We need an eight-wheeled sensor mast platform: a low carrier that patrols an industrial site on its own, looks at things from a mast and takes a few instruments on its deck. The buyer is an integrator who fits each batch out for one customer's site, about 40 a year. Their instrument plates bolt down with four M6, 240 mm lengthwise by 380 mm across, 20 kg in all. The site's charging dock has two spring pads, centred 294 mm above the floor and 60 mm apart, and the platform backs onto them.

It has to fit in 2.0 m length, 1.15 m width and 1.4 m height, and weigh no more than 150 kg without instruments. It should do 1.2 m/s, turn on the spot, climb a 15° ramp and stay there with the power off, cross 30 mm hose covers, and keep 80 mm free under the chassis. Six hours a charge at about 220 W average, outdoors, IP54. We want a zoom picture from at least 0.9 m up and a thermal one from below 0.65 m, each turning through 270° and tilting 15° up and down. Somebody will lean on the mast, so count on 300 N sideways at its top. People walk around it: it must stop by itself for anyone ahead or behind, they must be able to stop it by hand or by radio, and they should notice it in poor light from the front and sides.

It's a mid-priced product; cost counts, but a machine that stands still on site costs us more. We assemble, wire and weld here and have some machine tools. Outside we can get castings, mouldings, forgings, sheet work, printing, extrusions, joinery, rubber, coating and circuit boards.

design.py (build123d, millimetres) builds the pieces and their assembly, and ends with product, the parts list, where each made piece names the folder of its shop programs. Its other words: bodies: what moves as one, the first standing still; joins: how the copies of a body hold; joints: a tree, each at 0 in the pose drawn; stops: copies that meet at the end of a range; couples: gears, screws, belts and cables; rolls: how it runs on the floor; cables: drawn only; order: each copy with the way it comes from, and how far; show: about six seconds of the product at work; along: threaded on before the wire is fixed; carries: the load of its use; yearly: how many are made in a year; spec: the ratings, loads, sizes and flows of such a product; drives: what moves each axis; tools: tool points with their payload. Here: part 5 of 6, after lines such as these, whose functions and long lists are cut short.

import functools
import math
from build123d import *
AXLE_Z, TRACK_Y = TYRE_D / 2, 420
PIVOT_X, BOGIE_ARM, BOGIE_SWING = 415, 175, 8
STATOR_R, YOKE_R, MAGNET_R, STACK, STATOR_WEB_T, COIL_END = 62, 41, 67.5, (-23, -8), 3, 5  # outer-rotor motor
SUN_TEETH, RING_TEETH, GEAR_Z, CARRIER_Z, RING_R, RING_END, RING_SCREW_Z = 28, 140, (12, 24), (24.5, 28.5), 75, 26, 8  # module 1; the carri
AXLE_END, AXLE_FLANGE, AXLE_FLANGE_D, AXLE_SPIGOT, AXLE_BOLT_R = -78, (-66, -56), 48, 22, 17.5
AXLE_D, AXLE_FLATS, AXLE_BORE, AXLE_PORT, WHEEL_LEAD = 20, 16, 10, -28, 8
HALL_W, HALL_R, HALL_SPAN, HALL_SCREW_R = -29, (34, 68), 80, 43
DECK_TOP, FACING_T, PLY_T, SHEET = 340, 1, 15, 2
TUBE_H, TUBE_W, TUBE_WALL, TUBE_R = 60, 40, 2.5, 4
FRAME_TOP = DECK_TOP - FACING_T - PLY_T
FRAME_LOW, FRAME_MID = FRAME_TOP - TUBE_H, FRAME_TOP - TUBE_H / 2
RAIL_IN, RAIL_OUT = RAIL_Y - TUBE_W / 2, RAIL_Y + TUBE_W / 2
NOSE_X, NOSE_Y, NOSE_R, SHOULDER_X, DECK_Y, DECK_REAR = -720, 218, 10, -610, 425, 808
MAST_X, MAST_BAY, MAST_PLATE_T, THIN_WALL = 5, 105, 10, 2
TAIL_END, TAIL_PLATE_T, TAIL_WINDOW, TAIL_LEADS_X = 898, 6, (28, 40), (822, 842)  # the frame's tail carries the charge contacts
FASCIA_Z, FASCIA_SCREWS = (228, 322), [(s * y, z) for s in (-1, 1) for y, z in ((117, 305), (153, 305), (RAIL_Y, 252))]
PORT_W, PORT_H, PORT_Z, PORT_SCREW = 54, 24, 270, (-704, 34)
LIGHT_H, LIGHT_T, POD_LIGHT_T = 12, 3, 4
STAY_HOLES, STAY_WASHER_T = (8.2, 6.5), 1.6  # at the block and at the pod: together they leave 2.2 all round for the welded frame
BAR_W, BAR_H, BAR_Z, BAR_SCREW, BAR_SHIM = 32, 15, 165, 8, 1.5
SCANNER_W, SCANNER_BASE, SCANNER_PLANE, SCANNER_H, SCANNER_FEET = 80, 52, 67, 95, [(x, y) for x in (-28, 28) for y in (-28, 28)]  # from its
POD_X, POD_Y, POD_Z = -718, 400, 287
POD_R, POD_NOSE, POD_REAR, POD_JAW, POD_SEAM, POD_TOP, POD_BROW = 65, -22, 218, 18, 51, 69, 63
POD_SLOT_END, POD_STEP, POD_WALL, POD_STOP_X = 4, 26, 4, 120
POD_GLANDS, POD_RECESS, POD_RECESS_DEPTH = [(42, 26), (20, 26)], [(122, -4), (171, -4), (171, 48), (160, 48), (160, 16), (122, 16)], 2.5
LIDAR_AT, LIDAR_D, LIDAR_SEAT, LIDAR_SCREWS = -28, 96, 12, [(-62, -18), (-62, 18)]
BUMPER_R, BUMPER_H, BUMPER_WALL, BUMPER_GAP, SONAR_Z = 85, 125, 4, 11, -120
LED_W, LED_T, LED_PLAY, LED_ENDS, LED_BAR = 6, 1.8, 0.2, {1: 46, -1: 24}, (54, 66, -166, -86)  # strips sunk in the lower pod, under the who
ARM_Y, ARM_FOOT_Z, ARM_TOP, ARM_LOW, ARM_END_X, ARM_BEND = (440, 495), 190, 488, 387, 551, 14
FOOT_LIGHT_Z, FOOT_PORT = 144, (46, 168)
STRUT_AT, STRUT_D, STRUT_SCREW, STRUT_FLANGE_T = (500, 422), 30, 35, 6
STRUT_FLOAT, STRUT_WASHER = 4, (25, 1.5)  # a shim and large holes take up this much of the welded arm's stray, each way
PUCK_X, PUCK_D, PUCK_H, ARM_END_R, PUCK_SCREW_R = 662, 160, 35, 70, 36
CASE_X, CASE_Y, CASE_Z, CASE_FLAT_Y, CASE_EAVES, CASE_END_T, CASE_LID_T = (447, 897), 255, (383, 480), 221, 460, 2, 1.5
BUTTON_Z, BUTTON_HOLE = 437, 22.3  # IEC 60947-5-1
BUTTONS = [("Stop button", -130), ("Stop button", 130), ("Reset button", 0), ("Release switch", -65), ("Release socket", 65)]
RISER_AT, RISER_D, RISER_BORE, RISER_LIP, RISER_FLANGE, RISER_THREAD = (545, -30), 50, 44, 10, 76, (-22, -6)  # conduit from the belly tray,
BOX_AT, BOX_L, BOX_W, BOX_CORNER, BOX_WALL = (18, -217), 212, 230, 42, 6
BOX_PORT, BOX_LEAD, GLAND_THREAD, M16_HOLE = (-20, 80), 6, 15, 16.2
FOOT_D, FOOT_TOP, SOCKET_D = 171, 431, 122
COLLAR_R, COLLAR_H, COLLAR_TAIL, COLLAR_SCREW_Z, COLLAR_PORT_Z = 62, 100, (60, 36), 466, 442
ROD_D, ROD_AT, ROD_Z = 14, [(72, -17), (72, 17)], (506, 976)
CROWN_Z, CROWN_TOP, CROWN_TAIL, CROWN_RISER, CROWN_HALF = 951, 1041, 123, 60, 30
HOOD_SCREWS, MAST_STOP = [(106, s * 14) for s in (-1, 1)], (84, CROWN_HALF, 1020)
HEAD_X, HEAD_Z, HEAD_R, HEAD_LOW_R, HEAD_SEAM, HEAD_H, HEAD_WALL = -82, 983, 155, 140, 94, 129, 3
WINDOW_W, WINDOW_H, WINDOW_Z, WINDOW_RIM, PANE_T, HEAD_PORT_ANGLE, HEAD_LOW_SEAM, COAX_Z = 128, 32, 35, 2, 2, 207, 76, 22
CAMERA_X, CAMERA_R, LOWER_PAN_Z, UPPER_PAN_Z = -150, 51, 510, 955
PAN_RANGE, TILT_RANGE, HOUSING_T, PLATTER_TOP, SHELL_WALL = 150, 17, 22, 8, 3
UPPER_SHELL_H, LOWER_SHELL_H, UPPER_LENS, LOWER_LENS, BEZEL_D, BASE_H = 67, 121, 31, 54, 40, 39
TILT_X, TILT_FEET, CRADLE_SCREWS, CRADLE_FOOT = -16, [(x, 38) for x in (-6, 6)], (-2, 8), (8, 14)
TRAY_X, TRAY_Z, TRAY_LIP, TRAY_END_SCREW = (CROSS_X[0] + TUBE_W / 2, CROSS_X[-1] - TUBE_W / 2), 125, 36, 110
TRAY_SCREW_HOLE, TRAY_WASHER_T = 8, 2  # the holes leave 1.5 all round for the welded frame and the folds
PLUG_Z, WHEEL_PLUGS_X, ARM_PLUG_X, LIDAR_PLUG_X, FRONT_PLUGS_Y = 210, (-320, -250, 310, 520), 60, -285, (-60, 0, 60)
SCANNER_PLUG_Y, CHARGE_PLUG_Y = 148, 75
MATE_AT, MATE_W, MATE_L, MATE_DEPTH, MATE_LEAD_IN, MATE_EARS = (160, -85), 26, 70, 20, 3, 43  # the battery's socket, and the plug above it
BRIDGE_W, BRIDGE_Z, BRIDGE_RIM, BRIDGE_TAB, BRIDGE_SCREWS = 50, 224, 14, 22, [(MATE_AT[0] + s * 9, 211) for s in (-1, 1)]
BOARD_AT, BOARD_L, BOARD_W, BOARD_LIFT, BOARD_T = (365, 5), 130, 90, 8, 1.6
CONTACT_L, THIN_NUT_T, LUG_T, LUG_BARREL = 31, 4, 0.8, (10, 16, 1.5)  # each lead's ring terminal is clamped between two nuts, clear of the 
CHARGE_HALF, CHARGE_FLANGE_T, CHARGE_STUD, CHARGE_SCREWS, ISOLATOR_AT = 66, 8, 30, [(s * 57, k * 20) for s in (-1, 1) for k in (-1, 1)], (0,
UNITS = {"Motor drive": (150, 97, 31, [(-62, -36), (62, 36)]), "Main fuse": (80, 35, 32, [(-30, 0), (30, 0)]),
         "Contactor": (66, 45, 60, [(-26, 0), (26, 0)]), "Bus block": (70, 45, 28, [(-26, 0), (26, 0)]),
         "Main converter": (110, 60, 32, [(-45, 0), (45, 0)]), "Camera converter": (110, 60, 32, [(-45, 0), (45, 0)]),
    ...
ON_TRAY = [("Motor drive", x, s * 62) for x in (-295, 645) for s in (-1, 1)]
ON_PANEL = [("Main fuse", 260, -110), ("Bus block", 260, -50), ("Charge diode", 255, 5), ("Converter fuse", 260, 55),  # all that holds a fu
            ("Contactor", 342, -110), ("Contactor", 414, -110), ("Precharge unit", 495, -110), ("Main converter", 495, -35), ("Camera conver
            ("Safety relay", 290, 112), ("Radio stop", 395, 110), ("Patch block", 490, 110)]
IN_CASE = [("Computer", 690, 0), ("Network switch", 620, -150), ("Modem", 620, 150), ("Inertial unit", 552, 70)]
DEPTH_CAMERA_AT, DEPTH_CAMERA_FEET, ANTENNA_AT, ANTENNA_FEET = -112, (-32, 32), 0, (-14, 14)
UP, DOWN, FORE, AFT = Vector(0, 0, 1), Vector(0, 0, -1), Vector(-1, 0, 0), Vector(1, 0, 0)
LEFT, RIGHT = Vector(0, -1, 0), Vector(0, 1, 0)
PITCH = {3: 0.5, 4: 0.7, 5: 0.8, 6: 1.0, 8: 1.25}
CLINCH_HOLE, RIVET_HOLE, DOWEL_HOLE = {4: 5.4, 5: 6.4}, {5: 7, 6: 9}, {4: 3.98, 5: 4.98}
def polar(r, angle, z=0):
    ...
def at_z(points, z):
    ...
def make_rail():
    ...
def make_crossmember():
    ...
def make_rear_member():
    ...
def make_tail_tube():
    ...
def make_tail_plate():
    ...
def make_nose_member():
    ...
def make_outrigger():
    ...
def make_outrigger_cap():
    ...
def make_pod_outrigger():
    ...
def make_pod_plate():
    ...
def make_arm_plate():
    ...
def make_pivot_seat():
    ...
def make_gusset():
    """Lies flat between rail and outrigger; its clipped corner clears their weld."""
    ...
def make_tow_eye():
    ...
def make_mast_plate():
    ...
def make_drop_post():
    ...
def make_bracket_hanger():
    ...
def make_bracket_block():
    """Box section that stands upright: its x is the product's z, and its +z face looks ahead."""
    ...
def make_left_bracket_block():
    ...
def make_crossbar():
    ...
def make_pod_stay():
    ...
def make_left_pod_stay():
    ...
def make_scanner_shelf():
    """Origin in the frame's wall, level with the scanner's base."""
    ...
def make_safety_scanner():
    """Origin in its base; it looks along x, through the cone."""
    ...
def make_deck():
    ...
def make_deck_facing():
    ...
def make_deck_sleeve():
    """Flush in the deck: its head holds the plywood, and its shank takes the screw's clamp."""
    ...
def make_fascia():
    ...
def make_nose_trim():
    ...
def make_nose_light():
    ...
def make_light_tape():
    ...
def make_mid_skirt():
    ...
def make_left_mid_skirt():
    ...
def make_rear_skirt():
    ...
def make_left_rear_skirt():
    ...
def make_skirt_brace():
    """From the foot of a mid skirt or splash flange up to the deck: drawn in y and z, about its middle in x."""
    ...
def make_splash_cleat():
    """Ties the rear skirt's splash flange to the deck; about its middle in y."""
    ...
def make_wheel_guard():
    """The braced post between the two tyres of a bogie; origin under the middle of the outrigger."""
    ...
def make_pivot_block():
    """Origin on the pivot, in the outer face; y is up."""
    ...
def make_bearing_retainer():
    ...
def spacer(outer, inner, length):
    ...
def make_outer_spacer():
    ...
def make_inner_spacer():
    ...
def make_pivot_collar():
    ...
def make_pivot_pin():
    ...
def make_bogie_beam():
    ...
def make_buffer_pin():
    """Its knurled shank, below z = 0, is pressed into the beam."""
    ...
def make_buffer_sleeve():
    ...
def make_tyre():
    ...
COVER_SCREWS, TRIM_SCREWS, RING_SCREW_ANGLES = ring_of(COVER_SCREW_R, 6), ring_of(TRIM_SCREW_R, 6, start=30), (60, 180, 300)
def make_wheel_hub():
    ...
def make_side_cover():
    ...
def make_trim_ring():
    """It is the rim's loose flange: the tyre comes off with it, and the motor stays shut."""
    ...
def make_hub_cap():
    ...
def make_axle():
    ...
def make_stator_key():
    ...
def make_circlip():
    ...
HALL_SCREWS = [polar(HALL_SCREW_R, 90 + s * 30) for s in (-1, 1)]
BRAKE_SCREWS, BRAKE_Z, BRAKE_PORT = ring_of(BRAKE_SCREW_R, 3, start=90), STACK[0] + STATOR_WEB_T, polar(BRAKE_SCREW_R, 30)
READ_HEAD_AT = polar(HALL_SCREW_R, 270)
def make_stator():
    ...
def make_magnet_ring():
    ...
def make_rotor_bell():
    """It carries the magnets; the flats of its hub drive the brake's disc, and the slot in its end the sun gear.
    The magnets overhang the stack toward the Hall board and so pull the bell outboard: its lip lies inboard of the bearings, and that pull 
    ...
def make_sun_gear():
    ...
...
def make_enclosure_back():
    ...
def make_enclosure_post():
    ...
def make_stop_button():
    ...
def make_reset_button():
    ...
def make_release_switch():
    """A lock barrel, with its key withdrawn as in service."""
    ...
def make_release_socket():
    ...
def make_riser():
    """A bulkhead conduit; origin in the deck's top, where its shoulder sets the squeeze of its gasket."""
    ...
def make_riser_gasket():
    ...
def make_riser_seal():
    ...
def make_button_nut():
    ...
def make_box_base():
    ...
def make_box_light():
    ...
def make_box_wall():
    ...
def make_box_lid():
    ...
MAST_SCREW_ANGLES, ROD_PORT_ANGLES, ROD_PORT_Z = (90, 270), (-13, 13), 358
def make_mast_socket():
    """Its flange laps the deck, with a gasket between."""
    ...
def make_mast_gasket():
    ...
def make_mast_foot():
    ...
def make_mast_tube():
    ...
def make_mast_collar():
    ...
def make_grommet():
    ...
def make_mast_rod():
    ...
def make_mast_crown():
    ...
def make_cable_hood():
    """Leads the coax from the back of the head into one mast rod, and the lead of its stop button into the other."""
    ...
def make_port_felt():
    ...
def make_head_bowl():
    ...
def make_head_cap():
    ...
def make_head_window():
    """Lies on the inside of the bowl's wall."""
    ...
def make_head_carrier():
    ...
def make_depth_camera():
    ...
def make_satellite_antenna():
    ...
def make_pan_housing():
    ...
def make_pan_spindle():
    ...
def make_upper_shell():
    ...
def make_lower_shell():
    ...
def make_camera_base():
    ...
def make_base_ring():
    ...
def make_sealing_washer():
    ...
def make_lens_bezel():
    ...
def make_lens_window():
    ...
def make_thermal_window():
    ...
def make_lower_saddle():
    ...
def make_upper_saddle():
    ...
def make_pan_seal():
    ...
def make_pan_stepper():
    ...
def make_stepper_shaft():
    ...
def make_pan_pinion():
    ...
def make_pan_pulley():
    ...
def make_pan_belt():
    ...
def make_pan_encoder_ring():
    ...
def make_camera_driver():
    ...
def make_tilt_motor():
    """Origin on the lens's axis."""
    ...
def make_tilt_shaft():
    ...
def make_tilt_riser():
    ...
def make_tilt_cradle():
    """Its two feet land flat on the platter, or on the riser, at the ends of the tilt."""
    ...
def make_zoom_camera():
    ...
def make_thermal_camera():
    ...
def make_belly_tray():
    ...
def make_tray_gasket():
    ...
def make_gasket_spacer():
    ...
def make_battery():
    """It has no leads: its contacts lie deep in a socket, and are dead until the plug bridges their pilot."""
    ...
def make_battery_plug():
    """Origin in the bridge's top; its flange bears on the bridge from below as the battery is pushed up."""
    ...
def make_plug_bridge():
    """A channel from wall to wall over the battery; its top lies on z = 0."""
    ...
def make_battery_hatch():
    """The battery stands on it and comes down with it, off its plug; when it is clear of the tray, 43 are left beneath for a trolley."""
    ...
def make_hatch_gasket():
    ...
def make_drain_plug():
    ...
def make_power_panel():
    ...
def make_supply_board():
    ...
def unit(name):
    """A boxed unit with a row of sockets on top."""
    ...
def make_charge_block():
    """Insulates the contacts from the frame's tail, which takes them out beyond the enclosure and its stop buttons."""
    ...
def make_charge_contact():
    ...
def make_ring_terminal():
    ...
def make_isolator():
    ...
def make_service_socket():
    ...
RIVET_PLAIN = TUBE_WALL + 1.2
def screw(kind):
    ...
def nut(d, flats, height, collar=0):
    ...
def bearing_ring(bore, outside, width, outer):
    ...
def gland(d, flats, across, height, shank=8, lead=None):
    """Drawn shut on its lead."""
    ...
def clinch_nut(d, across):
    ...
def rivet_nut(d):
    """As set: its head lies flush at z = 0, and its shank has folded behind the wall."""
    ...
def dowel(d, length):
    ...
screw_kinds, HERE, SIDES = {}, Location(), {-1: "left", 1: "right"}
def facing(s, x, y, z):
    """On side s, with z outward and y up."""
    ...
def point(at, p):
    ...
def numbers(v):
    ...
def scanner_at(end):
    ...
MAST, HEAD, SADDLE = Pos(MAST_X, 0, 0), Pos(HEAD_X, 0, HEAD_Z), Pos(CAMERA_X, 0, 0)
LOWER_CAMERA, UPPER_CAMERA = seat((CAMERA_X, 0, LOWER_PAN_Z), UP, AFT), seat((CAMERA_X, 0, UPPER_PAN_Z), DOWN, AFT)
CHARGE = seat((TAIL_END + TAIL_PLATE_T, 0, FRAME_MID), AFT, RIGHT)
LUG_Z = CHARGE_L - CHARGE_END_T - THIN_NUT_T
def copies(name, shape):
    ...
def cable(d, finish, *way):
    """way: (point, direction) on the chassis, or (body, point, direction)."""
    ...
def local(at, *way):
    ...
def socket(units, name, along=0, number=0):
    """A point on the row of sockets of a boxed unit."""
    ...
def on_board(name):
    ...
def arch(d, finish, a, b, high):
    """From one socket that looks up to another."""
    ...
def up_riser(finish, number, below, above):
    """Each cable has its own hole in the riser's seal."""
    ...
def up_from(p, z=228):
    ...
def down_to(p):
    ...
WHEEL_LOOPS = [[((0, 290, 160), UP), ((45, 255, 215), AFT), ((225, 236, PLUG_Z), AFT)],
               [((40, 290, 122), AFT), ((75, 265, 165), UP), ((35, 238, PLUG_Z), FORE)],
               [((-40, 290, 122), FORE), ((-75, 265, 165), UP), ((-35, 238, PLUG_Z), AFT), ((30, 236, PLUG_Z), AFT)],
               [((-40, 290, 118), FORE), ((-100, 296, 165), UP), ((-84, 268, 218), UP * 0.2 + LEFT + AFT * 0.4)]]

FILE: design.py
def wire_running_gear(s):
    out, y = RIGHT * s, lambda v: s * v
    for number, (x, inlet, way) in enumerate(zip((-PIVOT_X - BOGIE_ARM, BOGIE_ARM - PIVOT_X, PIVOT_X - BOGIE_ARM, PIVOT_X + BOGIE_ARM), WHEEL_PLUGS_X, WHEEL_LOOPS)):
        bogie, hub = f"{SIDES[s]} {'front' if x < 0 else 'rear'} bogie", facing(s, x, TRACK_Y, AXLE_Z)
        drive = socket(ON_TRAY, "Motor drive", (-25, 45, -45, 25)[number], 2 * (x > 0) + (s > 0))
        loop = [((x + u, y(v), z), (run.X, y(run.Y), run.Z)) for (u, v, z), run in way]
        inside = [((drive.X, y(100), 205), -out)] if x < 0 else [((inlet + 30, y(125), 238), AFT - out * 0.3), ((drive.X - 45, y(85), 232), AFT)]
        cable(WHEEL_LEAD, "cyan", *local(hub, (bogie, (0, 0, AXLE_PORT - 8), DOWN), (bogie, (0, 0, AXLE_END - 14), DOWN)), *loop,
              ((inlet, y(RAIL_IN + 28), PLUG_Z), -out), ((inlet, y(RAIL_IN - 12), PLUG_Z), -out), *inside, (drive, DOWN))
        coil = lambda tooth: (polar(47.5, 360 * tooth / 27, STACK[0] - COIL_END / 2), polar(1, 360 * tooth / 27))
        low, high = AXLE_PORT - 1, AXLE_PORT + 2
        tails = [(2.4, colour, 2.6 * k, low, [coil(k)]) for k, colour in ((-1, "yellow"), (0, "green"), (1, "blue"))]
        tails += [(2.5, "red", 2.7, high, [((21, 14, low), RIGHT), ((9, 29, low - 2), FORE + RIGHT), ((0, 40, HALL_W - BOARD_T), RIGHT + UP * 0.3)]),
                  (2.5, "grey", -2.7, high, [((21, -12, low), LEFT), ((12, -24, low), LEFT + FORE), ((0, -32, AXLE_PORT), LEFT)]),
                  (2, "white", 0, high, [((24, 8, low), RIGHT + AFT * 0.4), (BRAKE_PORT + UP * (STACK[0] - 1), UP), (BRAKE_PORT + UP * BRAKE_Z, UP)]), (1.2, "black", 0, high + 2, [((30, 6, high), AFT + RIGHT * 0.5), coil(2)])]
        for d, colour, v, z, rest in tails:
            way = [((0, v, AXLE_PORT - 8), UP), ((7, v, z), AFT), ((16, v, z), AFT), *rest]
            cable(d, colour, *local(hub, *((bogie, *w) for w in way)))


def wire_pod(s):
    """One lead, of eleven thin cores, brings power, CAN, the lamps' line and the stop button's three loops; the other takes the lidar's Ethernet."""
    at, y, inward = Pos(POD_X, s * POD_Y, POD_Z), lambda v: s * v, LEFT * s
    rear, v, z = POD_X + POD_REAR, POD_Y + POD_GLANDS[0][0], POD_Z + POD_GLANDS[0][1]
    inlet, rigger = FRONT_PLUGS_Y[1 + s], TUBE_W / 2 - PIVOT_X
    power, data = (local(at, ((LIDAR_AT + LIDAR_D / 2, y(k), 20), AFT), ((60, y(k), 20), AFT), ((POD_REAR - 25, y(u), w), AFT), ((POD_REAR + 24, y(u), w), AFT)) for k, (u, w) in zip((3, -3), POD_GLANDS))
    cable(5, "yellow", *power, ((rear + 52, y(v), z - 22), DOWN), ((rear + 30, y(v - 4), z - 44), FORE), ((rear + 8, y(v - 34), z - 36), inward), ((rear + 14, y(330), z - 32), inward),
          ((rear + 14, y(225), 246), inward), ((rear + 14, y(130), 236), inward), ((TRAY_X[0] - 32, inlet, PLUG_Z), AFT), ((TRAY_X[0] + 14, inlet, PLUG_Z), AFT),
          ((-230, y(30), 250), AFT), ((240, y(20), 250), AFT), (on_board(f"{SIDES[s]} pod"), DOWN))
    cable(5, "yellow", *data, ((rigger - 45, y(DECK_Y + 4), z + 3), AFT), ((rigger - 6, y(DECK_Y + 4), z + 3), AFT), ((rigger + 10, y(DECK_Y + 2), z - 16), DOWN), ((rigger + 8, y(DECK_Y - 22), z - 34), inward),
          ((rigger + 12, y(320), z - 30), inward), ((LIDAR_PLUG_X - 20, y(265), 240), inward + AFT + DOWN), ((LIDAR_PLUG_X, y(RAIL_IN + 28), PLUG_Z), inward), ((LIDAR_PLUG_X, y(RAIL_IN - 12), PLUG_Z), inward),
          ((-220, y(105), 244), AFT), ((240, y(80), 244), AFT), ((400, 70 + 8 * s, 226), AFT), (socket(ON_PANEL, "Patch block", 5 * s - 30), DOWN))
    cable(4, "yellow", *local(at, ((POD_STOP_X, 0, POD_TOP - 40), DOWN), ((POD_STOP_X - 20, 0, 10), FORE), ((60, y(3), 20), FORE)))  # the stop button's cores join the power lead
    neck = ((-4, 0, BUMPER_TOP - 16), UP), ((0, 0, -10), UP), ((0, 0, 1), UP), ((12, 0, 8), AFT), ((24, 0, 7), AFT), ((36, 0, 13), UP), ((LIDAR_AT + LIDAR_D / 2, y(3), 20), FORE)
    cable(3, "black", *local(at, ((37 - BUMPER_R, 0, SONAR_Z), AFT), *neck))
    cable(3, "black", *local(at, *neck))
    for k in SIDES:  # each LED strip has a twin lead to it, and the bar two jumpers from its neighbour
        for z, bow in zip(BAND_Z, (((-32, k * 14, SONAR_Z - 10), UP + AFT * 0.6), ((-26, k * 10, BUMPER_TOP - 26), AFT))):
            feed = [(polar(r, k * LED_FEED, z), -polar(1, k * LED_FEED)) for r in (LED_FLOOR, LED_FLOOR - 10)]
            cable(3, "black", *local(at, *feed, bow, neck[0]))
    middle = y(LED_FLOOR + 1)
    for colour, k in (("red", 1), ("black", -1)):
        cable(1.2, colour, *local(at, ((LED_ENDS[1], middle, BAND_Z[0] + k * 1.2), AFT), ((LED_BAR[0] + 3 - k * 1.2, middle, LED_BAR[2]), AFT * 0.5 + UP)))

def wire_arm(s):
    y, mid, inlet, (x, z) = lambda v: s * v, sum(ARM_Y) / 2, ARM_PLUG_X, STRUT_AT
    cable(5, "black", (on_board(f"{SIDES[s]} arm"), UP), ((240, y(70), 252), FORE), ((130, y(110), 252), FORE), ((inlet + 14, y(142), 238), FORE + DOWN + RIGHT * s * 0.4), ((inlet, y(RAIL_IN - 10), PLUG_Z), RIGHT * s),
          ((inlet, y(RAIL_IN + 28), PLUG_Z), RIGHT * s), ((FOOT_PORT[0], y(FOOT_Y[0] - 20), FOOT_PORT[1]), RIGHT * s), ((FOOT_PORT[0], y(FOOT_Y[0] + 8), FOOT_PORT[1]), RIGHT * s), ((FOOT_PORT[0], y(mid), 200), UP),
          ((FOOT_PORT[0], y(mid), 260), UP), ((150, y(mid), 372), AFT + UP * 0.84), ((280, y(mid), 430), AFT), ((x + 20, y(mid + 8), 432), AFT), ((ARM_END_X + 6, y(mid), ARM_LOW + SHEET + 8.3), DOWN))
    cable(3, "black", ((FOOT_PORT[0] + 10, y(FOOT_Y[0] + 8), 140), RIGHT * s), ((FOOT_PORT[0] + 8, y(FOOT_Y[0] + 22), 154), UP), ((FOOT_PORT[0] + 6, y(FOOT_Y[0] + 6), FOOT_PORT[1]), LEFT * s),
          ((FOOT_PORT[0] + 6, y(FOOT_Y[0] - 20), FOOT_PORT[1]), LEFT * s), ((inlet, y(RAIL_IN + 28), PLUG_Z), LEFT * s))
    cable(3, "black", ((PUCK_X, y(DECK_Y), ARM_LOW - 3), UP), ((PUCK_X - 30, y(DECK_Y + 20), ARM_LOW + 40), FORE + RIGHT * s * 0.5), ((ARM_END_X + 30, y(mid), z + 4), FORE), ((x + 32, y(mid), z), FORE),
          ((x, y(ARM_Y[0] + 2), z), LEFT * s), ((x, y(CASE_Y - 12), z), LEFT * s), ((560, y(170) if s > 0 else 0, 455), AFT + LEFT * s), (socket(IN_CASE, "Modem", -20 - s * 12), DOWN))


def wire_camera(which, at, lens):
    """The leads leave the spindle sideways, where the tilting camera stays clear of them."""
    pan, low = f"{which} pan", PLATTER_TOP + 2
    spindle = lambda x, y: [((-22, y, -48), DOWN), ((-11, y, -54), AFT), ((x, y, -44), UP), ((x, y, -20), UP), (pan, (x, y, 0), UP)]
    cable(3, "black", *local(at, *spindle(0, -4), (pan, (0, -9, low), LEFT + UP * 0.5), (pan, (4, -19, low + 1), LEFT + AFT), (pan, (28, -20, lens - 10), AFT + RIGHT + UP * 0.6), (f"{which} tilt", (15, 0, lens), FORE)))
    for k, (d, colour) in enumerate(((2.5, "grey"), (1.5, "red"), (1.5, "black"))):  # the tilt's encoder, and its motor
        cable(d, colour, *local(at, *spindle(1 + k, 4 - 2 * k), (pan, (5 + k, 15, low), RIGHT + AFT * 0.3), (pan, (25, 28, lens - 14 + 2 * k), RIGHT + UP), (pan, (14, 36, lens - 8 + 5 * k), FORE)))
    cable(3, "blue", *local(at, ((-28, 8, -46), FORE), ((-38, 14, -38), UP), ((-40, 11.5, -HOUSING_T - 6), UP), ((-37, 10, -HOUSING_T - 1), UP)))


def wire_mast():
    rise = lambda x, y: [((240, y + 10, 256), FORE), ((MAST_X + 60, y, 256), FORE), ((MAST_X + x, y, 305), UP), ((MAST_X + x, y, 345), UP)]
    patch = lambda along: [(socket(ON_PANEL, "Patch block", along), UP), ((400, 60 + along / 2, 240), FORE + LEFT * 0.3)]
    driver, depth_camera = lambda y: point(UPPER_CAMERA, (-23, y, -48)), lambda y: (HEAD_X + DEPTH_CAMERA_AT + 10, y, HEAD_Z + WINDOW_Z + 2)
    over = lambda x, y, z: [((MAST_X + x, y, HEAD_Z + 15), UP), ((MAST_X - 40, 26 + y, HEAD_Z + z), FORE), ((CAMERA_X + 15, 12 + y, HEAD_Z + z), FORE)]
    cable(6, "black", (on_board("head"), UP), *rise(0, 4), *over(0, 4, 52), (driver(0), DOWN))
    cable(5, "green", *patch(-5), *rise(-8, 10), *over(-8, 10, 59), (driver(-7), DOWN))
    cable(5, "green", *patch(5), *rise(0, 16), *over(0, 16, 52), (depth_camera(20), FORE))
    cable(3, "black", (driver(7), UP), ((CAMERA_X - 28, -7, HEAD_Z + 34), UP + FORE), (depth_camera(-7), FORE))
    base, fork = LOWER_PAN_Z - HOUSING_T - BASE_H, (MAST_X - 8, -6, 400)
    cable(4, "cyan", (fork, UP), ((MAST_X - 44, 0, COLLAR_PORT_Z), FORE), ((MAST_X - 72, 0, COLLAR_PORT_Z), FORE), ((CAMERA_X + 16, 0, base - 18), FORE),
          ((CAMERA_X, 0, base - 2), UP), ((CAMERA_X, 0, base + 8), UP), (point(LOWER_CAMERA, (0, 12, -43.6)), UP + RIGHT))
    cable(3, "black", (on_board("lower camera"), UP), *rise(-8, -10), (fork, UP))  # the two tails of the lower camera's lead
    cable(3, "green", *patch(15), *rise(-8, -4), (fork, UP))

    def down_rod(k):
        (x, y), angle = ROD_AT[k], ROD_PORT_ANGLES[k]
        inward = -polar(1, angle)
        return [*local(MAST, ((x, y, HEAD_Z + 6), DOWN), ((x, y, FOOT_TOP - 12), DOWN), (polar(77, angle, ROD_PORT_Z + 16), DOWN), (polar(SOCKET_D / 2 + 2, angle, ROD_PORT_Z), inward),
                       (polar(42, angle, ROD_PORT_Z), inward), (polar(18, angle, FRAME_TOP + 4), DOWN), (polar(18, angle, 300), DOWN)), ((MAST_X + 60, 30 + 6 * k, 250), AFT)]

    x, y, z = MAST_STOP
    cable(4, "yellow", ((MAST_X + x, y - 40, z), LEFT), ((MAST_X + x - 4, -22, z - 14), DOWN), *down_rod(0), ((200, 90, 254), AFT + RIGHT * 0.3), (socket(ON_PANEL, "Safety relay", -40), DOWN))
    up_riser("black", 0, [((HEAD_X + 9, 0, HEAD_Z + COAX_Z), AFT), ((MAST_X + CROWN_RISER + 9, 0, HEAD_Z + COAX_Z), AFT), *down_rod(1), ((300, 45, 246), AFT), ((470, 0, 246), AFT)],
             down_to(socket(IN_CASE, "Modem", 30)))


def wire_tray():
    panel = functools.partial(socket, ON_PANEL)
    plug, switch = Vector(MATE_AT[0] + MATE_W / 2, MATE_AT[1], BRIDGE_Z + 8), Vector(TRAY_X[1] - 24, *ISOLATOR_AT)
    for colour, y, terminal in (("red", -22, panel("Main fuse", -20)), ("black", 22, panel("Bus block", -5))):
        cable(8, colour, (plug + RIGHT * y, AFT), (plug + Vector(25, y, 0), AFT), (terminal, DOWN))
    cable(8, "red", (panel("Main fuse", 20), UP), ((340, -60, 238), AFT + RIGHT * 0.5), ((660, -8, 238), AFT), (switch + LEFT * 4, AFT))
    cable(8, "red", (switch + RIGHT * 4, FORE), ((660, 12, 226), FORE), ((400, -50, 250), FORE + LEFT * 0.5), (panel("Contactor", -16), DOWN))
    arch(8, "red", panel("Contactor", 8), panel("Contactor", -8, 1), 228)
    arch(8, "red", panel("Contactor", 16, 1), panel("Bus block", 8), 240)
    for along, terminal in ((-20, 22), (-5, -16)):
        arch(3, "red", panel("Precharge unit", along), panel("Contactor", terminal, 1), 222)
    for number in range(4):
        drive, s = socket(ON_TRAY, "Motor drive", 0 if number > 1 else 60, number), (-1, 1)[number % 2]
        if number > 1:
            arch(8, "black", panel("Bus block", 20), drive, 210)
            arch(3, "grey", on_board(f"{SIDES[s]} rear drive"), drive + AFT * 50, 200)
        else:
            cable(8, "black", (panel("Bus block", -20), UP), ((185, -62 + 30 * number, 252), FORE), ((-170, s * 62, 254), FORE), (drive, DOWN))
            cable(3, "grey", (on_board(f"{SIDES[s]} front drive"), UP), ((240, s * 42, 246), FORE), ((-200, s * 48, 246), FORE), (drive + FORE * 50, DOWN))
    arch(4, "red", panel("Contactor", -22), panel("Converter fuse", 15), 232)
    for k, name in enumerate(("Main converter", "Camera converter")):
        arch(4, "red", panel("Converter fuse", -15), panel(name, -10), 212)
        arch(4, "black", panel("Bus block", 14), panel(name, -20), 216)
        arch(4, "red", panel(name, -40), on_board(("24 V in", "12 V in")[k]), 196)
    for other, along in ((on_board("safety relay"), 30), (panel("Radio stop"), 20), (panel("Patch block", 34), 38)):
        arch(3, "grey", other, panel("Safety relay", along), 246)
    for other, along in ((panel("Contactor"), 10), (panel("Contactor", 0, 1), 4), (panel("Precharge unit", 20), -2)):  # coils and mirror contacts
        arch(4, "grey", panel("Safety relay", along), other, 250)
    arch(3, "grey", panel("Precharge unit", 10), panel("Contactor", 6, 1), 232)
    arch(4, "yellow", on_board("stop loop"), panel("Safety relay", 15), 246)  # the stop buttons of both pods, in series
    arch(4, "orange", on_board("release loop"), panel("Radio stop", 18), 206)
    arch(4, "orange", panel("Radio stop", -18), panel("Safety relay", 25), 240)  # on to the terminals where the stop buttons' leads end
    for number in range(4):  # encoders, safe torque off and CAN
        relay, drive = panel("Safety relay", 3 * number - 16), socket(ON_TRAY, "Motor drive", -20 if number > 1 else -55, number)
        if number > 1:
            arch(4, "yellow", relay, drive, 244)
        else:
            cable(4, "yellow", (relay, UP), ((225, 86, 250), FORE), ((-240, drive.Y, 250), FORE), (drive, DOWN))
    lead = lambda end: local(scanner_at(end), ((0, SCANNER_W / 2, 24), RIGHT))
    cable(5, "black", *lead("front"), ((-560, 90, 220), AFT + RIGHT * 0.6), ((TRAY_X[0] - 32, SCANNER_PLUG_Y, PLUG_Z), AFT), ((TRAY_X[0] + 14, SCANNER_PLUG_Y, PLUG_Z), AFT),
          ((-290, 128, 252), AFT), ((205, 120, 252), AFT), (panel("Safety relay", -37), DOWN))
    cable(5, "black", *lead("rear"), ((826, -SCANNER_PLUG_Y - 12, PLUG_Z - 4), FORE), ((TRAY_X[1] + 30, -SCANNER_PLUG_Y, PLUG_Z), FORE), ((TRAY_X[1] - 14, -SCANNER_PLUG_Y, PLUG_Z), FORE),
          ((TRAY_X[1] - 36, 20 - SCANNER_PLUG_Y, PLUG_Z), FORE + RIGHT * 1.5), ((600, 30, 220), FORE + RIGHT), (panel("Patch block", 30), DOWN))  # its field outputs go on from there to the safety relay
    nose = [[*local(CHARGE, ((s * (CHARGE_STUD - LUG_BARREL[1]), 0, LUG_Z - LUG_BARREL[2]), FORE * s), ((s * 2, 0, 3), DOWN)), ((x + 20, s * 6, FRAME_MID - 4), FORE), ((x, 0, FRAME_LOW + 8), DOWN), ((x, 0, FRAME_LOW - 5), DOWN),
             ((x, 40, 244), RIGHT), ((TRAY_X[1] + 32, CHARGE_PLUG_Y, PLUG_Z), FORE), ((TRAY_X[1] - 14, CHARGE_PLUG_Y, PLUG_Z), FORE)] for s, x in zip(SIDES, TAIL_LEADS_X)]
    cable(4, "red", *nose[1], ((640, 40, 196), FORE), ((320, 12, 190), FORE), (panel("Charge diode", 10), DOWN))
    cable(4, "red", (panel("Charge diode", -10), UP), ((225, -50, 222), LEFT + FORE * 0.5), (plug + Vector(20, 6, 0), FORE), (plug + RIGHT * 6, FORE))
    cable(4, "black", *nose[0], ((530, -20, 196), FORE + LEFT * 0.3), ((270, -78, 214), FORE), (plug + Vector(20, -6, 0), FORE), (plug + LEFT * 6, FORE))
    inlet = [((TRAY_X[0] - 32, 0, PLUG_Z), AFT), ((TRAY_X[0] + 14, 0, PLUG_Z), AFT), ((-230, 0, 250), AFT), ((240, 0, 250), AFT)]
    cable(5, "black", ((NOSE_X + 30, -30, PORT_Z), AFT), ((-655, -52, PORT_Z), AFT), ((-560, -50, 250), AFT + DOWN * 0.3), *inlet, ((400, 62, 232), AFT + RIGHT * 0.4), (panel("Patch block", -15), DOWN))
    cable(5, "cyan", ((NOSE_X + 3, 90, FASCIA_Z[0] + LIGHT_H / 2), AFT), ((NOSE_X + 26, 98, 212), DOWN + RIGHT * 0.5), ((NOSE_X + 42, 114, 186), AFT), ((-600, 70, 215), AFT + LEFT * 0.6),
          *inlet, (on_board("nose"), DOWN))
    port = Vector(BOX_AT[0] + BOX_PORT[0], BOX_AT[1] + BOX_PORT[1], DECK_TOP)
    sensor = Vector(*BOX_AT, DECK_TOP + 8 + UNITS["Air sensor"][2])
    cable(BOX_LEAD, "black", (sensor, UP), ((BOX_AT[0] - 10, BOX_AT[1] + 40, DECK_TOP + 70), RIGHT), (port + UP * 28, DOWN), (port + DOWN * 40, DOWN), ((port.X + 50, -120, 256), AFT), ((240, -20, 256), AFT),
          (on_board("deck box"), DOWN))
    arch(3, "black", Vector(BOX_AT[0], BOX_AT[1] - 70, DECK_TOP + 8), sensor + AFT * 20, DECK_TOP + 66)  # the lamp's pair joins the same lead


def wire_enclosure():
    case = functools.partial(socket, IN_CASE)
    relay = lambda along: [(socket(ON_PANEL, "Safety relay", along), UP), ((330, 90, 254), AFT), ((470, 0, 252), AFT)]
    for k, name in enumerate(("Network switch", "Modem", "Inertial unit")):
        arch(4, "grey", case("Computer", -30 + 15 * k), case(name, 10), 462)
    up_riser("black", 1, up_from(on_board("enclosure")), down_to(case("Computer", -60)))
    sources = [relay(-34), relay(-28), relay(-22), up_from(on_board("release switch")), up_from(on_board("release socket"))]
    ends = [[((610, y / 2 - 30, 466), AFT), ((800, y, 454), AFT + DOWN * 0.3), ((CASE_X[1] - 40, y, BUTTON_Z), AFT)] for name, y in BUTTONS]
    for k, colour in enumerate(("yellow", "yellow", "blue", "orange", "orange")):
        up_riser(colour, 2 + k, sources[k], ends[k])
    (left, _, _), (switch, _, _) = ends[0][::-1], ends[3][::-1]
    cable(3, "yellow", (switch[0], FORE), ((CASE_X[1] - 68, (left[0][1] + switch[0][1]) / 2, BUTTON_Z), LEFT), left)  # the release switch lies in the stop loop
    for k in range(7):
        up_riser("green", 7 + k, up_from(socket(ON_PANEL, "Patch block", 10 * k - 32)), down_to(case("Network switch", 8 * k - 44)))


for side in SIDES:
    wire_running_gear(side)
    wire_pod(side)
    wire_arm(side)
wire_camera("lower", LOWER_CAMERA, LOWER_LENS)
wire_camera("upper", UPPER_CAMERA, UPPER_LENS)
wire_mast()
wire_tray()
wire_enclosure()


if __name__ == "__main__":
    assembly = Compound(children=[
        *copies("Rail", make_rail()),  # Rail
        *copies("Crossmember", make_crossmember()),  # Crossmember
        *copies("Rear member", make_rear_member()),  # Rear member
        *copies("Tail tube", make_tail_tube()),  # Tail tube
        *copies("Tail plate", make_tail_plate()),  # Tail plate
        *copies("Nose member", make_nose_member()),  # Nose member
        *copies("Mast plate", make_mast_plate()),  # Mast plate
        *copies("Tow eye", make_tow_eye()),  # Tow eye
        *copies("Gusset", make_gusset()),  # Gusset
        *copies("Rivet nut M5", rivet_nut(5)),  # Rivet nut M5
        *copies("Outrigger", make_outrigger()),  # Outrigger
        *copies("Pod outrigger", make_pod_outrigger()),  # Pod outrigger
        *copies("Outrigger cap", make_outrigger_cap()),  # Outrigger cap
        *copies("Arm plate", make_arm_plate()),  # Arm plate
        *copies("Pod plate", make_pod_plate()),  # Pod plate
        *copies("Pivot seat", make_pivot_seat()),  # Pivot seat
        *copies("Drop post", make_drop_post()),  # Drop post
        *copies("Bracket hanger", make_bracket_hanger()),  # Bracket hanger
        *copies("Left bracket block", make_left_bracket_block()),  # Left bracket block
        *copies("Rivet nut M6", rivet_nut(6)),  # Rivet nut M6
        *copies("Bracket block", make_bracket_block()),  # Bracket block
        *copies("Scanner shelf", make_scanner_shelf()),  # Scanner shelf
        *copies("Safety scanner", make_safety_scanner()),  # Safety scanner
        *copies("Pivot block", make_pivot_block()),  # Pivot block
        *copies("Dowel", dowel(5, 16)),  # Dowel
        *copies("Pivot pin", make_pivot_pin()),  # Pivot pin
        *copies("Bogie beam", make_bogie_beam()),  # Bogie beam
        *copies("Pivot bearing inner ring", bearing_ring(25, 47, 12, False)),  # Pivot bearing inner ring
        *copies("Pivot bearing outer ring", bearing_ring(25, 47, 12, True)),  # Pivot bearing outer ring
        *copies("Outer spacer", make_outer_spacer()),  # Outer spacer
        *copies("Inner spacer", make_inner_spacer()),  # Inner spacer
        *copies("Bearing retainer", make_bearing_retainer()),  # Bearing retainer
        *copies("Buffer pin", make_buffer_pin()),  # Buffer pin
        *copies("Buffer sleeve", make_buffer_sleeve()),  # Buffer sleeve
        *copies("Pivot collar", make_pivot_collar()),  # Pivot collar
        *copies("Axle", make_axle()),  # Axle
        *copies("Wear sleeve", make_wear_sleeve()),  # Wear sleeve
        *copies("Stator key", make_stator_key()),  # Stator key
        *copies("Stator", make_stator()),  # Stator
        *copies("Circlip", make_circlip()),  # Circlip
        *copies("Rotor bell", make_rotor_bell()),  # Rotor bell
        *copies("Rotor bearing inner ring", bearing_ring(20, 32, 7, False)),  # Rotor bearing inner ring
        *copies("Rotor bearing outer ring", bearing_ring(20, 32, 7, True)),  # Rotor bearing outer ring
        *copies("Sun gear", make_sun_gear()),  # Sun gear
        *copies("Planet carrier", make_planet_carrier()),  # Planet carrier
        *copies("Ring gear", make_ring_gear()),  # Ring gear
        *copies("Wheel hub", make_wheel_hub()),  # Wheel hub
        *copies("Side cover", make_side_cover()),  # Side cover
        *copies("Magnet ring", make_magnet_ring()),  # Magnet ring
        *copies("Tyre", make_tyre()),  # Tyre
        *copies("Wheel seal", make_wheel_seal()),  # Wheel seal
        *copies("Encoder ring", make_encoder_ring()),  # Encoder ring
        *copies("Trim ring", make_trim_ring()),  # Trim ring
        *copies("Hub cap", make_hub_cap()),  # Hub cap
        *copies("Lead seal", make_lead_seal()),  # Lead seal
        *copies("Brake magnet", make_brake_magnet()),  # Brake magnet
        *copies("Bearing shim", make_bearing_shim()),  # Bearing shim
        *copies("Outer wheel bearing inner ring", bearing_ring(15, 32, 9, False)),  # Outer wheel bearing inner ring
        *copies("Outer wheel bearing outer ring", bearing_ring(15, 32, 9, True)),  # Outer wheel bearing outer ring
        *copies("Brake disc", make_brake_disc()),  # Brake disc
        *copies("Hall board", make_hall_board()),  # Hall board
        *copies("Encoder head", make_encoder_head()),  # Encoder head
        *copies("Inner wheel bearing inner ring", bearing_ring(20, 42, 12, False)),  # Inner wheel bearing inner ring
        *copies("Inner wheel bearing outer ring", bearing_ring(20, 42, 12, True)),  # Inner wheel bearing outer ring
        *copies("Pivot locknut", nut(20, 30, 18, 6)),  # Pivot locknut
        *copies("Wheel guard", make_wheel_guard()),  # Wheel guard
        *copies("Left pod body", make_left_pod_body()),  # Left pod body
        *copies("Pod neck", make_pod_neck()),  # Pod neck
        *copies("Lidar", make_lidar()),  # Lidar
        *copies("Small gland", gland(12, 15, 16.7, 22)),  # Small gland
        *copies("Pod lid", make_pod_lid()),  # Pod lid
        *copies("Left lower pod", make_left_lower_pod()),  # Left lower pod
        *copies("Left pod light", make_left_pod_light()),  # Left pod light
        *copies("Lamp", make_lamp()),  # Lamp
        *copies("Inner pod light", make_inner_pod_light()),  # Inner pod light
        *copies("Pod lamp", pod_lamp(1)),  # Pod lamp
        *copies("Inner pod lamp", pod_lamp(-1)),  # Inner pod lamp
        *copies("Bar lamp", make_bar_lamp()),  # Bar lamp
        *copies("Sonar", make_sonar()),  # Sonar
        *copies("Pod stay", make_pod_stay()),  # Pod stay
        *copies("Left pod stay", make_left_pod_stay()),  # Left pod stay
        *copies("Stay washer", spacer(12, 6.4, STAY_WASHER_T)),  # Stay washer
        *copies("Lug washer", spacer(12, 4.3, STAY_WASHER_T)),  # Lug washer
        *copies("Pod body", make_pod_body()),  # Pod body
        *copies("Lower pod", make_lower_pod()),  # Lower pod
        *copies("Pod light", make_pod_light()),  # Pod light
        *copies("Deck", make_deck()),  # Deck
        *copies("Deck facing", make_deck_facing()),  # Deck facing
        *copies("Deck sleeve", make_deck_sleeve()),  # Deck sleeve
        *copies("Grab socket", make_grab_socket()),  # Grab socket
        *copies("Skirt brace", make_skirt_brace()),  # Skirt brace
        *copies("Splash cleat", make_splash_cleat()),  # Splash cleat
        *copies("Left mid skirt", make_left_mid_skirt()),  # Left mid skirt
        *copies("Left rear skirt", make_left_rear_skirt()),  # Left rear skirt
        *copies("Mid skirt", make_mid_skirt()),  # Mid skirt
        *copies("Rear skirt", make_rear_skirt()),  # Rear skirt
        *copies("Grab rail", make_grab_rail()),  # Grab rail
        *copies("Fascia", make_fascia()),  # Fascia
        *copies("Nose light", make_nose_light()),  # Nose light
        *copies("Light tape", make_light_tape()),  # Light tape
        *copies("Nose lamp", make_nose_lamp()),  # Nose lamp
        *copies("Service socket", make_service_socket()),  # Service socket
        *copies("Nose trim", make_nose_trim()),  # Nose trim
        *copies("Crossbar", make_crossbar()),  # Crossbar
        *copies("Crossbar shim", spacer(12, 6.4, BAR_SHIM)),  # Crossbar shim
        *copies("Inner cheek", make_inner_cheek()),  # Inner cheek
        *copies("Outer cheek", make_outer_cheek()),  # Outer cheek
        *copies("Arm back", make_arm_back()),  # Arm back
        *copies("Arm belly", make_arm_belly()),  # Arm belly
        *copies("Arm pad", make_arm_pad()),  # Arm pad
        *copies("Arm strap", make_arm_strap()),  # Arm strap
        *copies("Arm cleat", make_arm_cleat()),  # Arm cleat
        *copies("Arm strut", make_arm_strut()),  # Arm strut
        *copies("Strut flange", make_strut_flange()),  # Strut flange
        *copies("Strut shim", make_strut_shim()),  # Strut shim
        *copies("Strut washer", spacer(STRUT_WASHER[0], 5.3, STRUT_WASHER[1])),  # Strut washer
        *copies("Left arm foot", make_left_arm_foot()),  # Left arm foot
        *copies("Foot light", make_foot_light()),  # Foot light
        *copies("Left arm end", make_left_arm_end()),  # Left arm end
        *copies("Puck", make_puck()),  # Puck
        *copies("Radio antenna", make_radio_antenna()),  # Radio antenna
        *copies("Small clinch nut", clinch_nut(4, 7.9)),  # Small clinch nut
        *copies("Arm light", make_arm_light()),  # Arm light
        *copies("Arm foot", make_arm_foot()),  # Arm foot
        *copies("Arm end", make_arm_end()),  # Arm end
        *copies("Enclosure tray", make_enclosure_tray()),  # Enclosure tray
        *copies("Enclosure lid", make_enclosure_lid()),  # Enclosure lid
        *copies("Computer", unit("Computer")),  # Computer
        *copies("Network switch", unit("Network switch")),  # Network switch
        *copies("Modem", unit("Modem")),  # Modem
        *copies("Inertial unit", unit("Inertial unit")),  # Inertial unit
        *copies("Enclosure back", make_enclosure_back()),  # Enclosure back
        *copies("Stop button", make_stop_button()),  # Stop button
        *copies("Reset button", make_reset_button()),  # Reset button
        *copies("Release switch", make_release_switch()),  # Release switch
        *copies("Release socket", make_release_socket()),  # Release socket
        *copies("Button nut", make_button_nut()),  # Button nut
        *copies("Enclosure post", make_enclosure_post()),  # Enclosure post
        *copies("Riser", make_riser()),  # Riser
        *copies("Riser gasket", make_riser_gasket()),  # Riser gasket
        *copies("Riser nut", nut(RISER_D, 60, 7)),  # Riser nut
        *copies("Riser seal", make_riser_seal()),  # Riser seal
        *copies("Strut liner", make_strut_liner()),  # Strut liner
        *copies("Enclosure front", make_enclosure_front()),  # Enclosure front
        *copies("Box base", make_box_base()),  # Box base
        *copies("Deck gland", gland(16, 19, 21.2, 25, GLAND_THREAD, BOX_LEAD)),  # Deck gland
        *copies("Air sensor", unit("Air sensor")),  # Air sensor
        *copies("Box light", make_box_light()),  # Box light
        *copies("Box wall", make_box_wall()),  # Box wall
        *copies("Box lid", make_box_lid()),  # Box lid
        *copies("Mast crown", make_mast_crown()),  # Mast crown
        *copies("Head dowel", dowel(5, 16)),  # Head dowel
        *copies("Head bowl", make_head_bowl()),  # Head bowl
        *copies("Head window", make_head_window()),  # Head window
        *copies("Mast socket", make_mast_socket()),  # Mast socket
        *copies("Mast gasket", make_mast_gasket()),  # Mast gasket
        *copies("Mast tube", make_mast_tube()),  # Mast tube
        *copies("Mast collar", make_mast_collar()),  # Mast collar
        *copies("Cable hood", make_cable_hood()),  # Cable hood
        *copies("Port felt", make_port_felt()),  # Port felt
        *copies("Camera base", make_camera_base()),  # Camera base
        *copies("Grommet", make_grommet()),  # Grommet
        *copies("Base ring", make_base_ring()),  # Base ring
        *copies("Pan housing", make_pan_housing()),  # Pan housing
        *copies("Pan spindle", make_pan_spindle()),  # Pan spindle
        *copies("Lower shell", make_lower_shell()),  # Lower shell
        *copies("Stop pin", dowel(4, 10)),  # Stop pin
        *copies("Pan seal", make_pan_seal()),  # Pan seal
        *copies("Pan stepper", make_pan_stepper()),  # Pan stepper
        *copies("Stepper shaft", make_stepper_shaft()),  # Stepper shaft
        *copies("Pan pinion", make_pan_pinion()),  # Pan pinion
        *copies("Pan pulley", make_pan_pulley()),  # Pan pulley
        *copies("Pan belt", make_pan_belt()),  # Pan belt
        *copies("Pan encoder ring", make_pan_encoder_ring()),  # Pan encoder ring
        *copies("Tilt motor", make_tilt_motor()),  # Tilt motor
        *copies("Tilt shaft", make_tilt_shaft()),  # Tilt shaft
        *copies("Tilt cradle", make_tilt_cradle()),  # Tilt cradle
        *copies("Lens bezel", make_lens_bezel()),  # Lens bezel
        *copies("Thermal window", make_thermal_window()),  # Thermal window
        *copies("Tilt riser", make_tilt_riser()),  # Tilt riser
        *copies("Thermal camera", make_thermal_camera()),  # Thermal camera
        *copies("Pan bearing inner ring", bearing_ring(30, 42, 7, False)),  # Pan bearing inner ring
        *copies("Pan bearing outer ring", bearing_ring(30, 42, 7, True)),  # Pan bearing outer ring
        *copies("Camera driver", make_camera_driver()),  # Camera driver
        *copies("Sealing washer", make_sealing_washer()),  # Sealing washer
        *copies("Lower saddle", make_lower_saddle()),  # Lower saddle
        *copies("Head carrier", make_head_carrier()),  # Head carrier
        *copies("Depth camera", make_depth_camera()),  # Depth camera
        *copies("Satellite antenna", make_satellite_antenna()),  # Satellite antenna
        *copies("Upper shell", make_upper_shell()),  # Upper shell
        *copies("Lens window", make_lens_window()),  # Lens window
        *copies("Zoom camera", make_zoom_camera()),  # Zoom camera
        *copies("Mast foot", make_mast_foot()),  # Mast foot
        *copies("Mast rod", make_mast_rod()),  # Mast rod
        *copies("Upper saddle", make_upper_saddle()),  # Upper saddle
        *copies("Head cap", make_head_cap()),  # Head cap
        *copies("Belly tray", make_belly_tray()),  # Belly tray
        *copies("Power panel", make_power_panel()),  # Power panel
        *copies("Panel standoff", spacer(7.1, 4, 10)),  # Panel standoff
        *copies("Board standoff", spacer(4.2, 3, 10)),  # Board standoff
        *copies("Clinch nut", clinch_nut(5, 8.7)),  # Clinch nut
        *copies("Battery", make_battery()),  # Battery
        *copies("Battery plug", make_battery_plug()),  # Battery plug
        *copies("Plug bridge", make_plug_bridge()),  # Plug bridge
        *copies("Battery hatch", make_battery_hatch()),  # Battery hatch
        *copies("Hatch gasket", make_hatch_gasket()),  # Hatch gasket
        *copies("Drain plug", make_drain_plug()),  # Drain plug
        *copies("Tray washer", spacer(15, 5.3, TRAY_WASHER_T)),  # Tray washer
        *copies("Tray gasket", make_tray_gasket()),  # Tray gasket
        *copies("Lead connector", gland(16, 19, 21.2, 25)),  # Lead connector
        *copies("Connector nut", nut(16, 22, 5)),  # Connector nut
        *copies("Main fuse", unit("Main fuse")),  # Main fuse
        *copies("Contactor", unit("Contactor")),  # Contactor
        *copies("Bus block", unit("Bus block")),  # Bus block
        *copies("Main converter", unit("Main converter")),  # Main converter
        *copies("Camera converter", unit("Camera converter")),  # Camera converter
        *copies("Safety relay", unit("Safety relay")),  # Safety relay
        *copies("Radio stop", unit("Radio stop")),  # Radio stop

        *copies("Converter fuse", unit("Converter fuse")),  # Converter fuse
        *copies("Charge diode", unit("Charge diode")),  # Charge diode
        *copies("Precharge unit", unit("Precharge unit")),  # Precharge unit
        *copies("Patch block", unit("Patch block")),  # Patch block
        *copies("Supply board", make_supply_board()),  # Supply board
        *copies("Charge block", make_charge_block()),  # Charge block
        *copies("Charge contact", make_charge_contact()),  # Charge contact
        *copies("Contact thin nut", nut(8, 13, THIN_NUT_T)),  # Contact thin nut
        *copies("Ring terminal", make_ring_terminal()),  # Ring terminal
        *copies("Contact nut", nut(8, 13, 6.8, 2.4)),  # Contact nut
        *copies("Isolator", make_isolator()),  # Isolator
        *copies("Motor drive", unit("Motor drive")),  # Motor drive
        *copies("Gasket spacer", make_gasket_spacer()),  # Gasket spacer
        *copies("Button screw M3x16", screw("ISO7380 M3x16")),  # Button screw M3x16
        *copies("Button screw M3x6", screw("ISO7380 M3x6")),  # Button screw M3x6
        *copies("Button screw M3x8", screw("ISO7380 M3x8")),  # Button screw M3x8
        *copies("Button screw M4x10", screw("ISO7380 M4x10")),  # Button screw M4x10
        *copies("Button screw M4x12", screw("ISO7380 M4x12")),  # Button screw M4x12
        *copies("Button screw M4x8", screw("ISO7380 M4x8")),  # Button screw M4x8
        *copies("Button screw M5x12", screw("ISO7380 M5x12")),  # Button screw M5x12
        *copies("Button screw M5x16", screw("ISO7380 M5x16")),  # Button screw M5x16
        *copies("Button screw M6x12", screw("ISO7380 M6x12")),  # Button screw M6x12
        *copies("Button screw M6x20", screw("ISO7380 M6x20")),  # Button screw M6x20
        *copies("Cap screw M3x20", screw("ISO4762 M3x20")),  # Cap screw M3x20
        *copies("Cap screw M3x30", screw("ISO4762 M3x30")),  # Cap screw M3x30
        *copies("Cap screw M4x20", screw("ISO4762 M4x20")),  # Cap screw M4x20
        *copies("Cap screw M4x45", screw("ISO4762 M4x45")),  # Cap screw M4x45
        *copies("Cap screw M5x12", screw("ISO4762 M5x12")),  # Cap screw M5x12
        *copies("Cap screw M5x16", screw("ISO4762 M5x16")),  # Cap screw M5x16
        *copies("Cap screw M5x20", screw("ISO4762 M5x20")),  # Cap screw M5x20
        *copies("Cap screw M5x40", screw("ISO4762 M5x40")),  # Cap screw M5x40
        *copies("Cap screw M5x45", screw("ISO4762 M5x45")),  # Cap screw M5x45
        *copies("Cap screw M6x16", screw("ISO4762 M6x16")),  # Cap screw M6x16
        *copies("Cap screw M6x20", screw("ISO4762 M6x20")),  # Cap screw M6x20
        *copies("Cap screw M6x25", screw("ISO4762 M6x25")),  # Cap screw M6x25
        *copies("Cap screw M6x80", screw("ISO4762 M6x80")),  # Cap screw M6x80
        *copies("Cap screw M8x20", screw("ISO4762 M8x20")),  # Cap screw M8x20
        *copies("Countersunk screw M3x10", screw("ISO10642 M3x10")),  # Countersunk screw M3x10
        *copies("Countersunk screw M3x12", screw("ISO10642 M3x12")),  # Countersunk screw M3x12
        *copies("Countersunk screw M3x35", screw("ISO10642 M3x35")),  # Countersunk screw M3x35
        *copies("Countersunk screw M4x8", screw("ISO10642 M4x8")),  # Countersunk screw M4x8
        *copies("Countersunk screw M6x25", screw("ISO10642 M6x25")),  # Countersunk screw M6x25
        *copies("Countersunk screw M6x30", screw("ISO10642 M6x30")),  # Countersunk screw M6x30
        *copies("Set screw M3x6", screw("ISO4026 M3x6")),  # Set screw M3x6
        *copies("Tapping screw 2.9x9.5", screw("TAPPING 2.9x9.5")),  # Tapping screw 2.9x9.5
        *copies("Tapping screw 3.5x13", screw("TAPPING 3.5x13")),  # Tapping screw 3.5x13
        *copies("Tapping screw 3.5x16", screw("TAPPING 3.5x16")),  # Tapping screw 3.5x16
        *copies("Tapping screw 4.2x13", screw("TAPPING 4.2x13")),  # Tapping screw 4.2x13
        *copies("Tapping screw 4.2x19", screw("TAPPING 4.2x19")),  # Tapping screw 4.2x19
        *copies("Tapping screw 4.2x25", screw("TAPPING 4.2x25")),  # Tapping screw 4.2x25
    ])

# ================================================================ The product
SLATE, DARK, CYAN, BLACK, GUNMETAL = "#626b7e paint", "#2e323c paint", "#5ff7ee plastic", "black plastic", "#585c64 paint"
PLATE, FOLDED = "aluminium 6061-T6", "aluminium 5052-H32"
FLAKE, BLACK_A2 = "zinc flake steel", dict(finish="blackened stainless steel", material="stainless steel 304")


def made(material, finish, *names, **more):
    return {name: {"folder": name.lower().replace(" ", "_"), "material": material, "finish": finish, **more} for name in names}


def bought(what, grams=None, finish=None, material=None, threads=None):
    return {key: value for key, value in dict(bought=what, grams=grams, finish=finish, material=material, threads=threads).items() if value}


def thread(d, start, way, length, male=False, pitch=None):
    return {"male": male, "d": d, "pitch": pitch or PITCH[d], "from": numbers(start), "to": numbers(Vector(start) + way * length)}


def tapped_unit(name, what, grams, finish="#22252b paint"):
    return {name: bought(what, grams, finish, threads=[thread(4, p, UP, 9) for p in at_z(UNITS[name][3], 0)])}


HUB_MOTOR = "frameless outer-rotor motor 135 x 15, 27 slots and 30 poles, with thermistor, 36 V 200 W, 4.2 N m rated, 8.5 N m peak"
HUB_GEARS = f"planetary gear set 5:1, module 1, {SUN_TEETH} and {RING_TEETH} teeth, greased, 60 N m"
HUB_BRAKE = "spring-applied brake 24 V 7 W, 2.5 N m, with counter-plate and floating disc"
m22 = [thread(22, (0, 0, 0), DOWN, 14, True, 1.5)]
imager_threads = [thread(3, (x, 17, 0), LEFT, 7) for x in CRADLE_SCREWS]
pieces = {
    **made(PLATE, DARK, "Rail", "Crossmember", "Rear member", "Tail tube", "Tail plate", "Nose member", "Outrigger", "Outrigger cap", "Pod outrigger", "Pod plate", "Arm plate", "Pivot seat", "Mast plate", "Drop post", "Bracket hanger",
           "Gusset", "Tow eye", "Bracket block", "Left bracket block", "Pivot block", "Bogie beam", "Wheel hub", "Side cover", "Enclosure post"),
    **made(PLATE, SLATE, "Pod stay", "Left pod stay", "Pod body", "Left pod body", "Pod lid", "Pod neck", "Arm pad", "Arm cleat", "Arm strut", "Strut flange", "Mast tube", "Mast collar", "Mast rod", "Mast crown",
           "Pan housing", "Camera base", "Lower saddle", "Upper saddle"),
    **made(PLATE, GUNMETAL, "Upper shell", "Lower shell"),
    **made(PLATE, "aluminium", "Crossbar", "Outer spacer", "Inner spacer", "Trim ring", "Grab socket", "Mast socket", "Head carrier", "Pan spindle", "Lens bezel", "Rotor bell"),
    **made(PLATE, "#f1f0ea paint", "Deck sleeve"),
    **made("aluminium 6061-T4", SLATE, "Grab rail"),
    **made(FOLDED, SLATE, "Fascia", "Nose trim", "Mid skirt", "Left mid skirt", "Rear skirt", "Left rear skirt", "Outer cheek", "Inner cheek", "Arm back", "Arm belly", "Arm strap", "Skirt brace", "Splash cleat",
           "Enclosure tray", "Enclosure front", "Enclosure back", "Strut shim"),
    **made(FOLDED, DARK, "Belly tray", "Battery hatch", "Scanner shelf"),
    **made(FOLDED, "#f1f0ea paint", "Enclosure lid"),
    **made(FOLDED, "aluminium", "Power panel", "Plug bridge"),
    **made("alloy steel 42CrMo4", FLAKE, "Pivot pin", "Axle", "Buffer pin"),
    **made("stainless steel 304", "stainless steel", "Bearing retainer", "Pivot collar"),
    **made("PA12", SLATE, "Wheel guard", "Hub cap", "Lower pod", "Left lower pod", "Arm foot", "Left arm foot", "Arm end", "Left arm end", "Box base", "Box wall", "Mast foot", "Cable hood", "Head bowl"),
    **made("PA12", "#a9afba paint", "Head cap", "Box lid"),
    **made("PA12", "#30343e plastic", "Puck", "Tilt cradle", "Tilt riser", "Charge block"),
    **made("resin", CYAN, "Pod light", "Left pod light", "Inner pod light", "Arm light"),
    **made("acrylic", "#0b0c10 plastic", "Head window"),
    **made("acrylic", CYAN, "Nose light", "Foot light", "Box light"),
    **made("plywood", "maple", "Deck"),
    **made("phenolic laminate", "#f6f5ef plastic", "Deck facing"),
    **made("foam", "black rubber", "Tray gasket", "Hatch gasket", "Mast gasket", "Riser gasket"),  # soft closed-cell EPDM
    **made("acetal (POM)", BLACK, "Riser"),
    **made("copper", "nickel", "Charge contact"),
    **made("FR4", "green plastic", "Hall board", "Supply board"),
    "Tyre": bought("solid block-tread tyre of microcellular polyurethane, 250 x 100, bore 154", 1150, "#38393b rubber", "TPU"),
    "Stator": bought(HUB_MOTOR, 750, "copper", threads=[thread(3, p + UP * HALL_W, UP, 8) for p in HALL_SCREWS] + [thread(3, READ_HEAD_AT + UP * STACK[0], UP, 8)]),
    "Magnet ring": bought(HUB_MOTOR, 295, "steel"),
    "Sun gear": bought(HUB_GEARS, 42, "steel"), "Planet carrier": bought(HUB_GEARS, 330, "steel"),
    "Ring gear": bought(HUB_GEARS, 280, "steel", threads=[thread(4, polar(RING_R, a, RING_SCREW_Z), -polar(1, a), 6) for a in RING_SCREW_ANGLES]),
    "Stator key": bought("parallel key DIN 6885 A 6 x 6 x 14", 4, "steel"), "Circlip": bought("circlip DIN 471 20 x 1.2", 1.3, "blackened steel", "spring steel"),
    "Encoder ring": bought("magnetic code ring 62 x 48, 1024 counts", 15, BLACK),
    "Encoder head": bought("magnetic encoder read head 5 V", 6, BLACK),
    "Brake magnet": bought(HUB_BRAKE, 330, "blackened steel", threads=[thread(4, p + UP * BRAKE_Z, UP, 8.5) for p in BRAKE_SCREWS]),
    "Brake disc": bought(HUB_BRAKE, 25, "steel"),
    "Wheel seal": bought("lip seal 25 x 35 x 7 NBR", 7, "black rubber", "rubber NBR"),
    "Wear sleeve": bought("shaft wear sleeve 25 x 8, hardened stainless steel, ground", 1.5, "stainless steel", "stainless steel 420"),
    "Pan seal": bought("lip seal 32 x 42 x 4 NBR", 4, "black rubber", "rubber NBR"),
    **{f"{name} {ring} ring": bought(what) for name, what in (("Outer wheel bearing", "BEARING 6002"), ("Inner wheel bearing", "BEARING 6004"), ("Rotor bearing", "BEARING 6804")) for ring in ("inner", "outer")},
    **{f"Pivot bearing {ring} ring": bought("sealed ball bearing 6005-2RS, 25 x 47 x 12, greased for life", 40, "steel") for ring in ("inner", "outer")},
    **{f"Pan bearing {ring} ring": bought("thin-section ball bearing 6806-2RS, 30 x 42 x 7", 13, "steel") for ring in ("inner", "outer")},
    "Pivot locknut": bought("ISO10511 M20x1.5"), "Contact nut": bought("ISO7040 M8"), "Contact thin nut": bought("ISO4035 M8"),
    "Ring terminal": bought("crimp ring terminal DIN 46234 8-2.5, tinned copper", 1.5, "tin", "copper"),
    "Buffer sleeve": bought("polyurethane buffer sleeve 25 x 13.6 x 28, 90 Shore A", 12, "black rubber", "TPU"),
    "Bearing shim": bought("shim ring DIN 988 22 x 32, 0.1 to 0.5 thick", 1, "steel"), "Gasket spacer": bought("aluminium spacer 16 x 5.3 x 2", 1, "aluminium"),
    "Crossbar shim": bought("stainless shim washers 12 x 6.4, stacked 0.5 to 3", 1, "stainless steel"), "Tray washer": bought("heavy washer DIN 7349 M5, 15 x 5.3 x 2", 2.4, "stainless steel"),
    "Stay washer": bought("ISO7089 M6", **BLACK_A2), "Lug washer": bought("heavy washer DIN 7349 M4, 12 x 4.3 x 1.6", 1.2, **BLACK_A2),
    "Strut washer": bought("mudguard washer M5, 25 x 5.3 x 1.5", 5.5, "stainless steel"),
    **{f"Rivet nut M{d}": {**bought(f"flush rivet nut M{d}, knurled shank, grip 1.5 to 3.5", d - 3, "zinc steel", threads=[thread(d, (0, 0, -RIVET_PLAIN), DOWN, d + 1)]), "set": True} for d in RIVET_HOLE},
    "Lead connector": bought("sealed M16 panel socket with its keyed plug, IP67, 15 A", 16, BLACK, "PA6", [thread(16, (0, 0, 0), DOWN, 8, True, 1.5)]),
    "Connector nut": bought("panel nut M16 x 1.5", 2, BLACK, "PA6", [thread(16, (0, 0, 0), UP, 5, pitch=1.5)]), "Small gland": bought("GLAND M12", finish="brass"),
    "Drain plug": bought("drain and breather plug M16 x 1.5, IP66", 5, BLACK, "PA6", [thread(16, (0, 0, 0), DOWN, 8, True, 1.5)]),
    "Riser nut": bought("panel nut M50 x 1.5", 9, BLACK, "PA6", [thread(RISER_D, (0, 0, 0), UP, 7, pitch=1.5)]),
    "Riser seal": bought("slit sealing insert for 14 cables, 46.5 x 20", 25, "black rubber", "rubber EPDM"),
    "Base ring": bought("ORING 96x1.5"), "Port felt": bought("water-repellent vent felt 1.5, cut to size", 0.2, "#0b0c10 plastic", "felt"),
    "Sealing washer": bought("bonded seal washer M4, 8 x 1, NBR on steel", 0.3, "black rubber", "rubber NBR"),
    "Light tape": bought("clear double-sided acrylic foam tape 12 x 1, cut to length", 5, "clear", "foam"),
    "Lead seal": bought("rubber cable seal 10.4 x 8 x 12", 0.5, "black rubber", "rubber NBR"),
    "Deck gland": bought("long-thread cable gland M16 x 1.5 with its seat seal, for one cable of 5 to 9, IP68", 9, BLACK, "PA6", [thread(16, (0, 0, 0), DOWN, GLAND_THREAD, True, 1.5)]),
    "Strut liner": bought("flanged nylon conduit 24 x 1.5, 192 long", 26, BLACK, "PA6"), "Grommet": bought("rubber cable sleeve 10.8 x 4 x 11", 1, "black rubber", "rubber EPDM"),
    "Clinch nut": bought("CLINCH M5"), "Small clinch nut": bought("CLINCH M4"), "Panel standoff": bought("STANDOFF M4x10"), "Board standoff": bought("STANDOFF M3x10"),
    "Stop pin": bought("ISO2338 4x10"), "Head dowel": bought("ISO2338 5x16"), "Dowel": bought("ISO2338 5x16"),
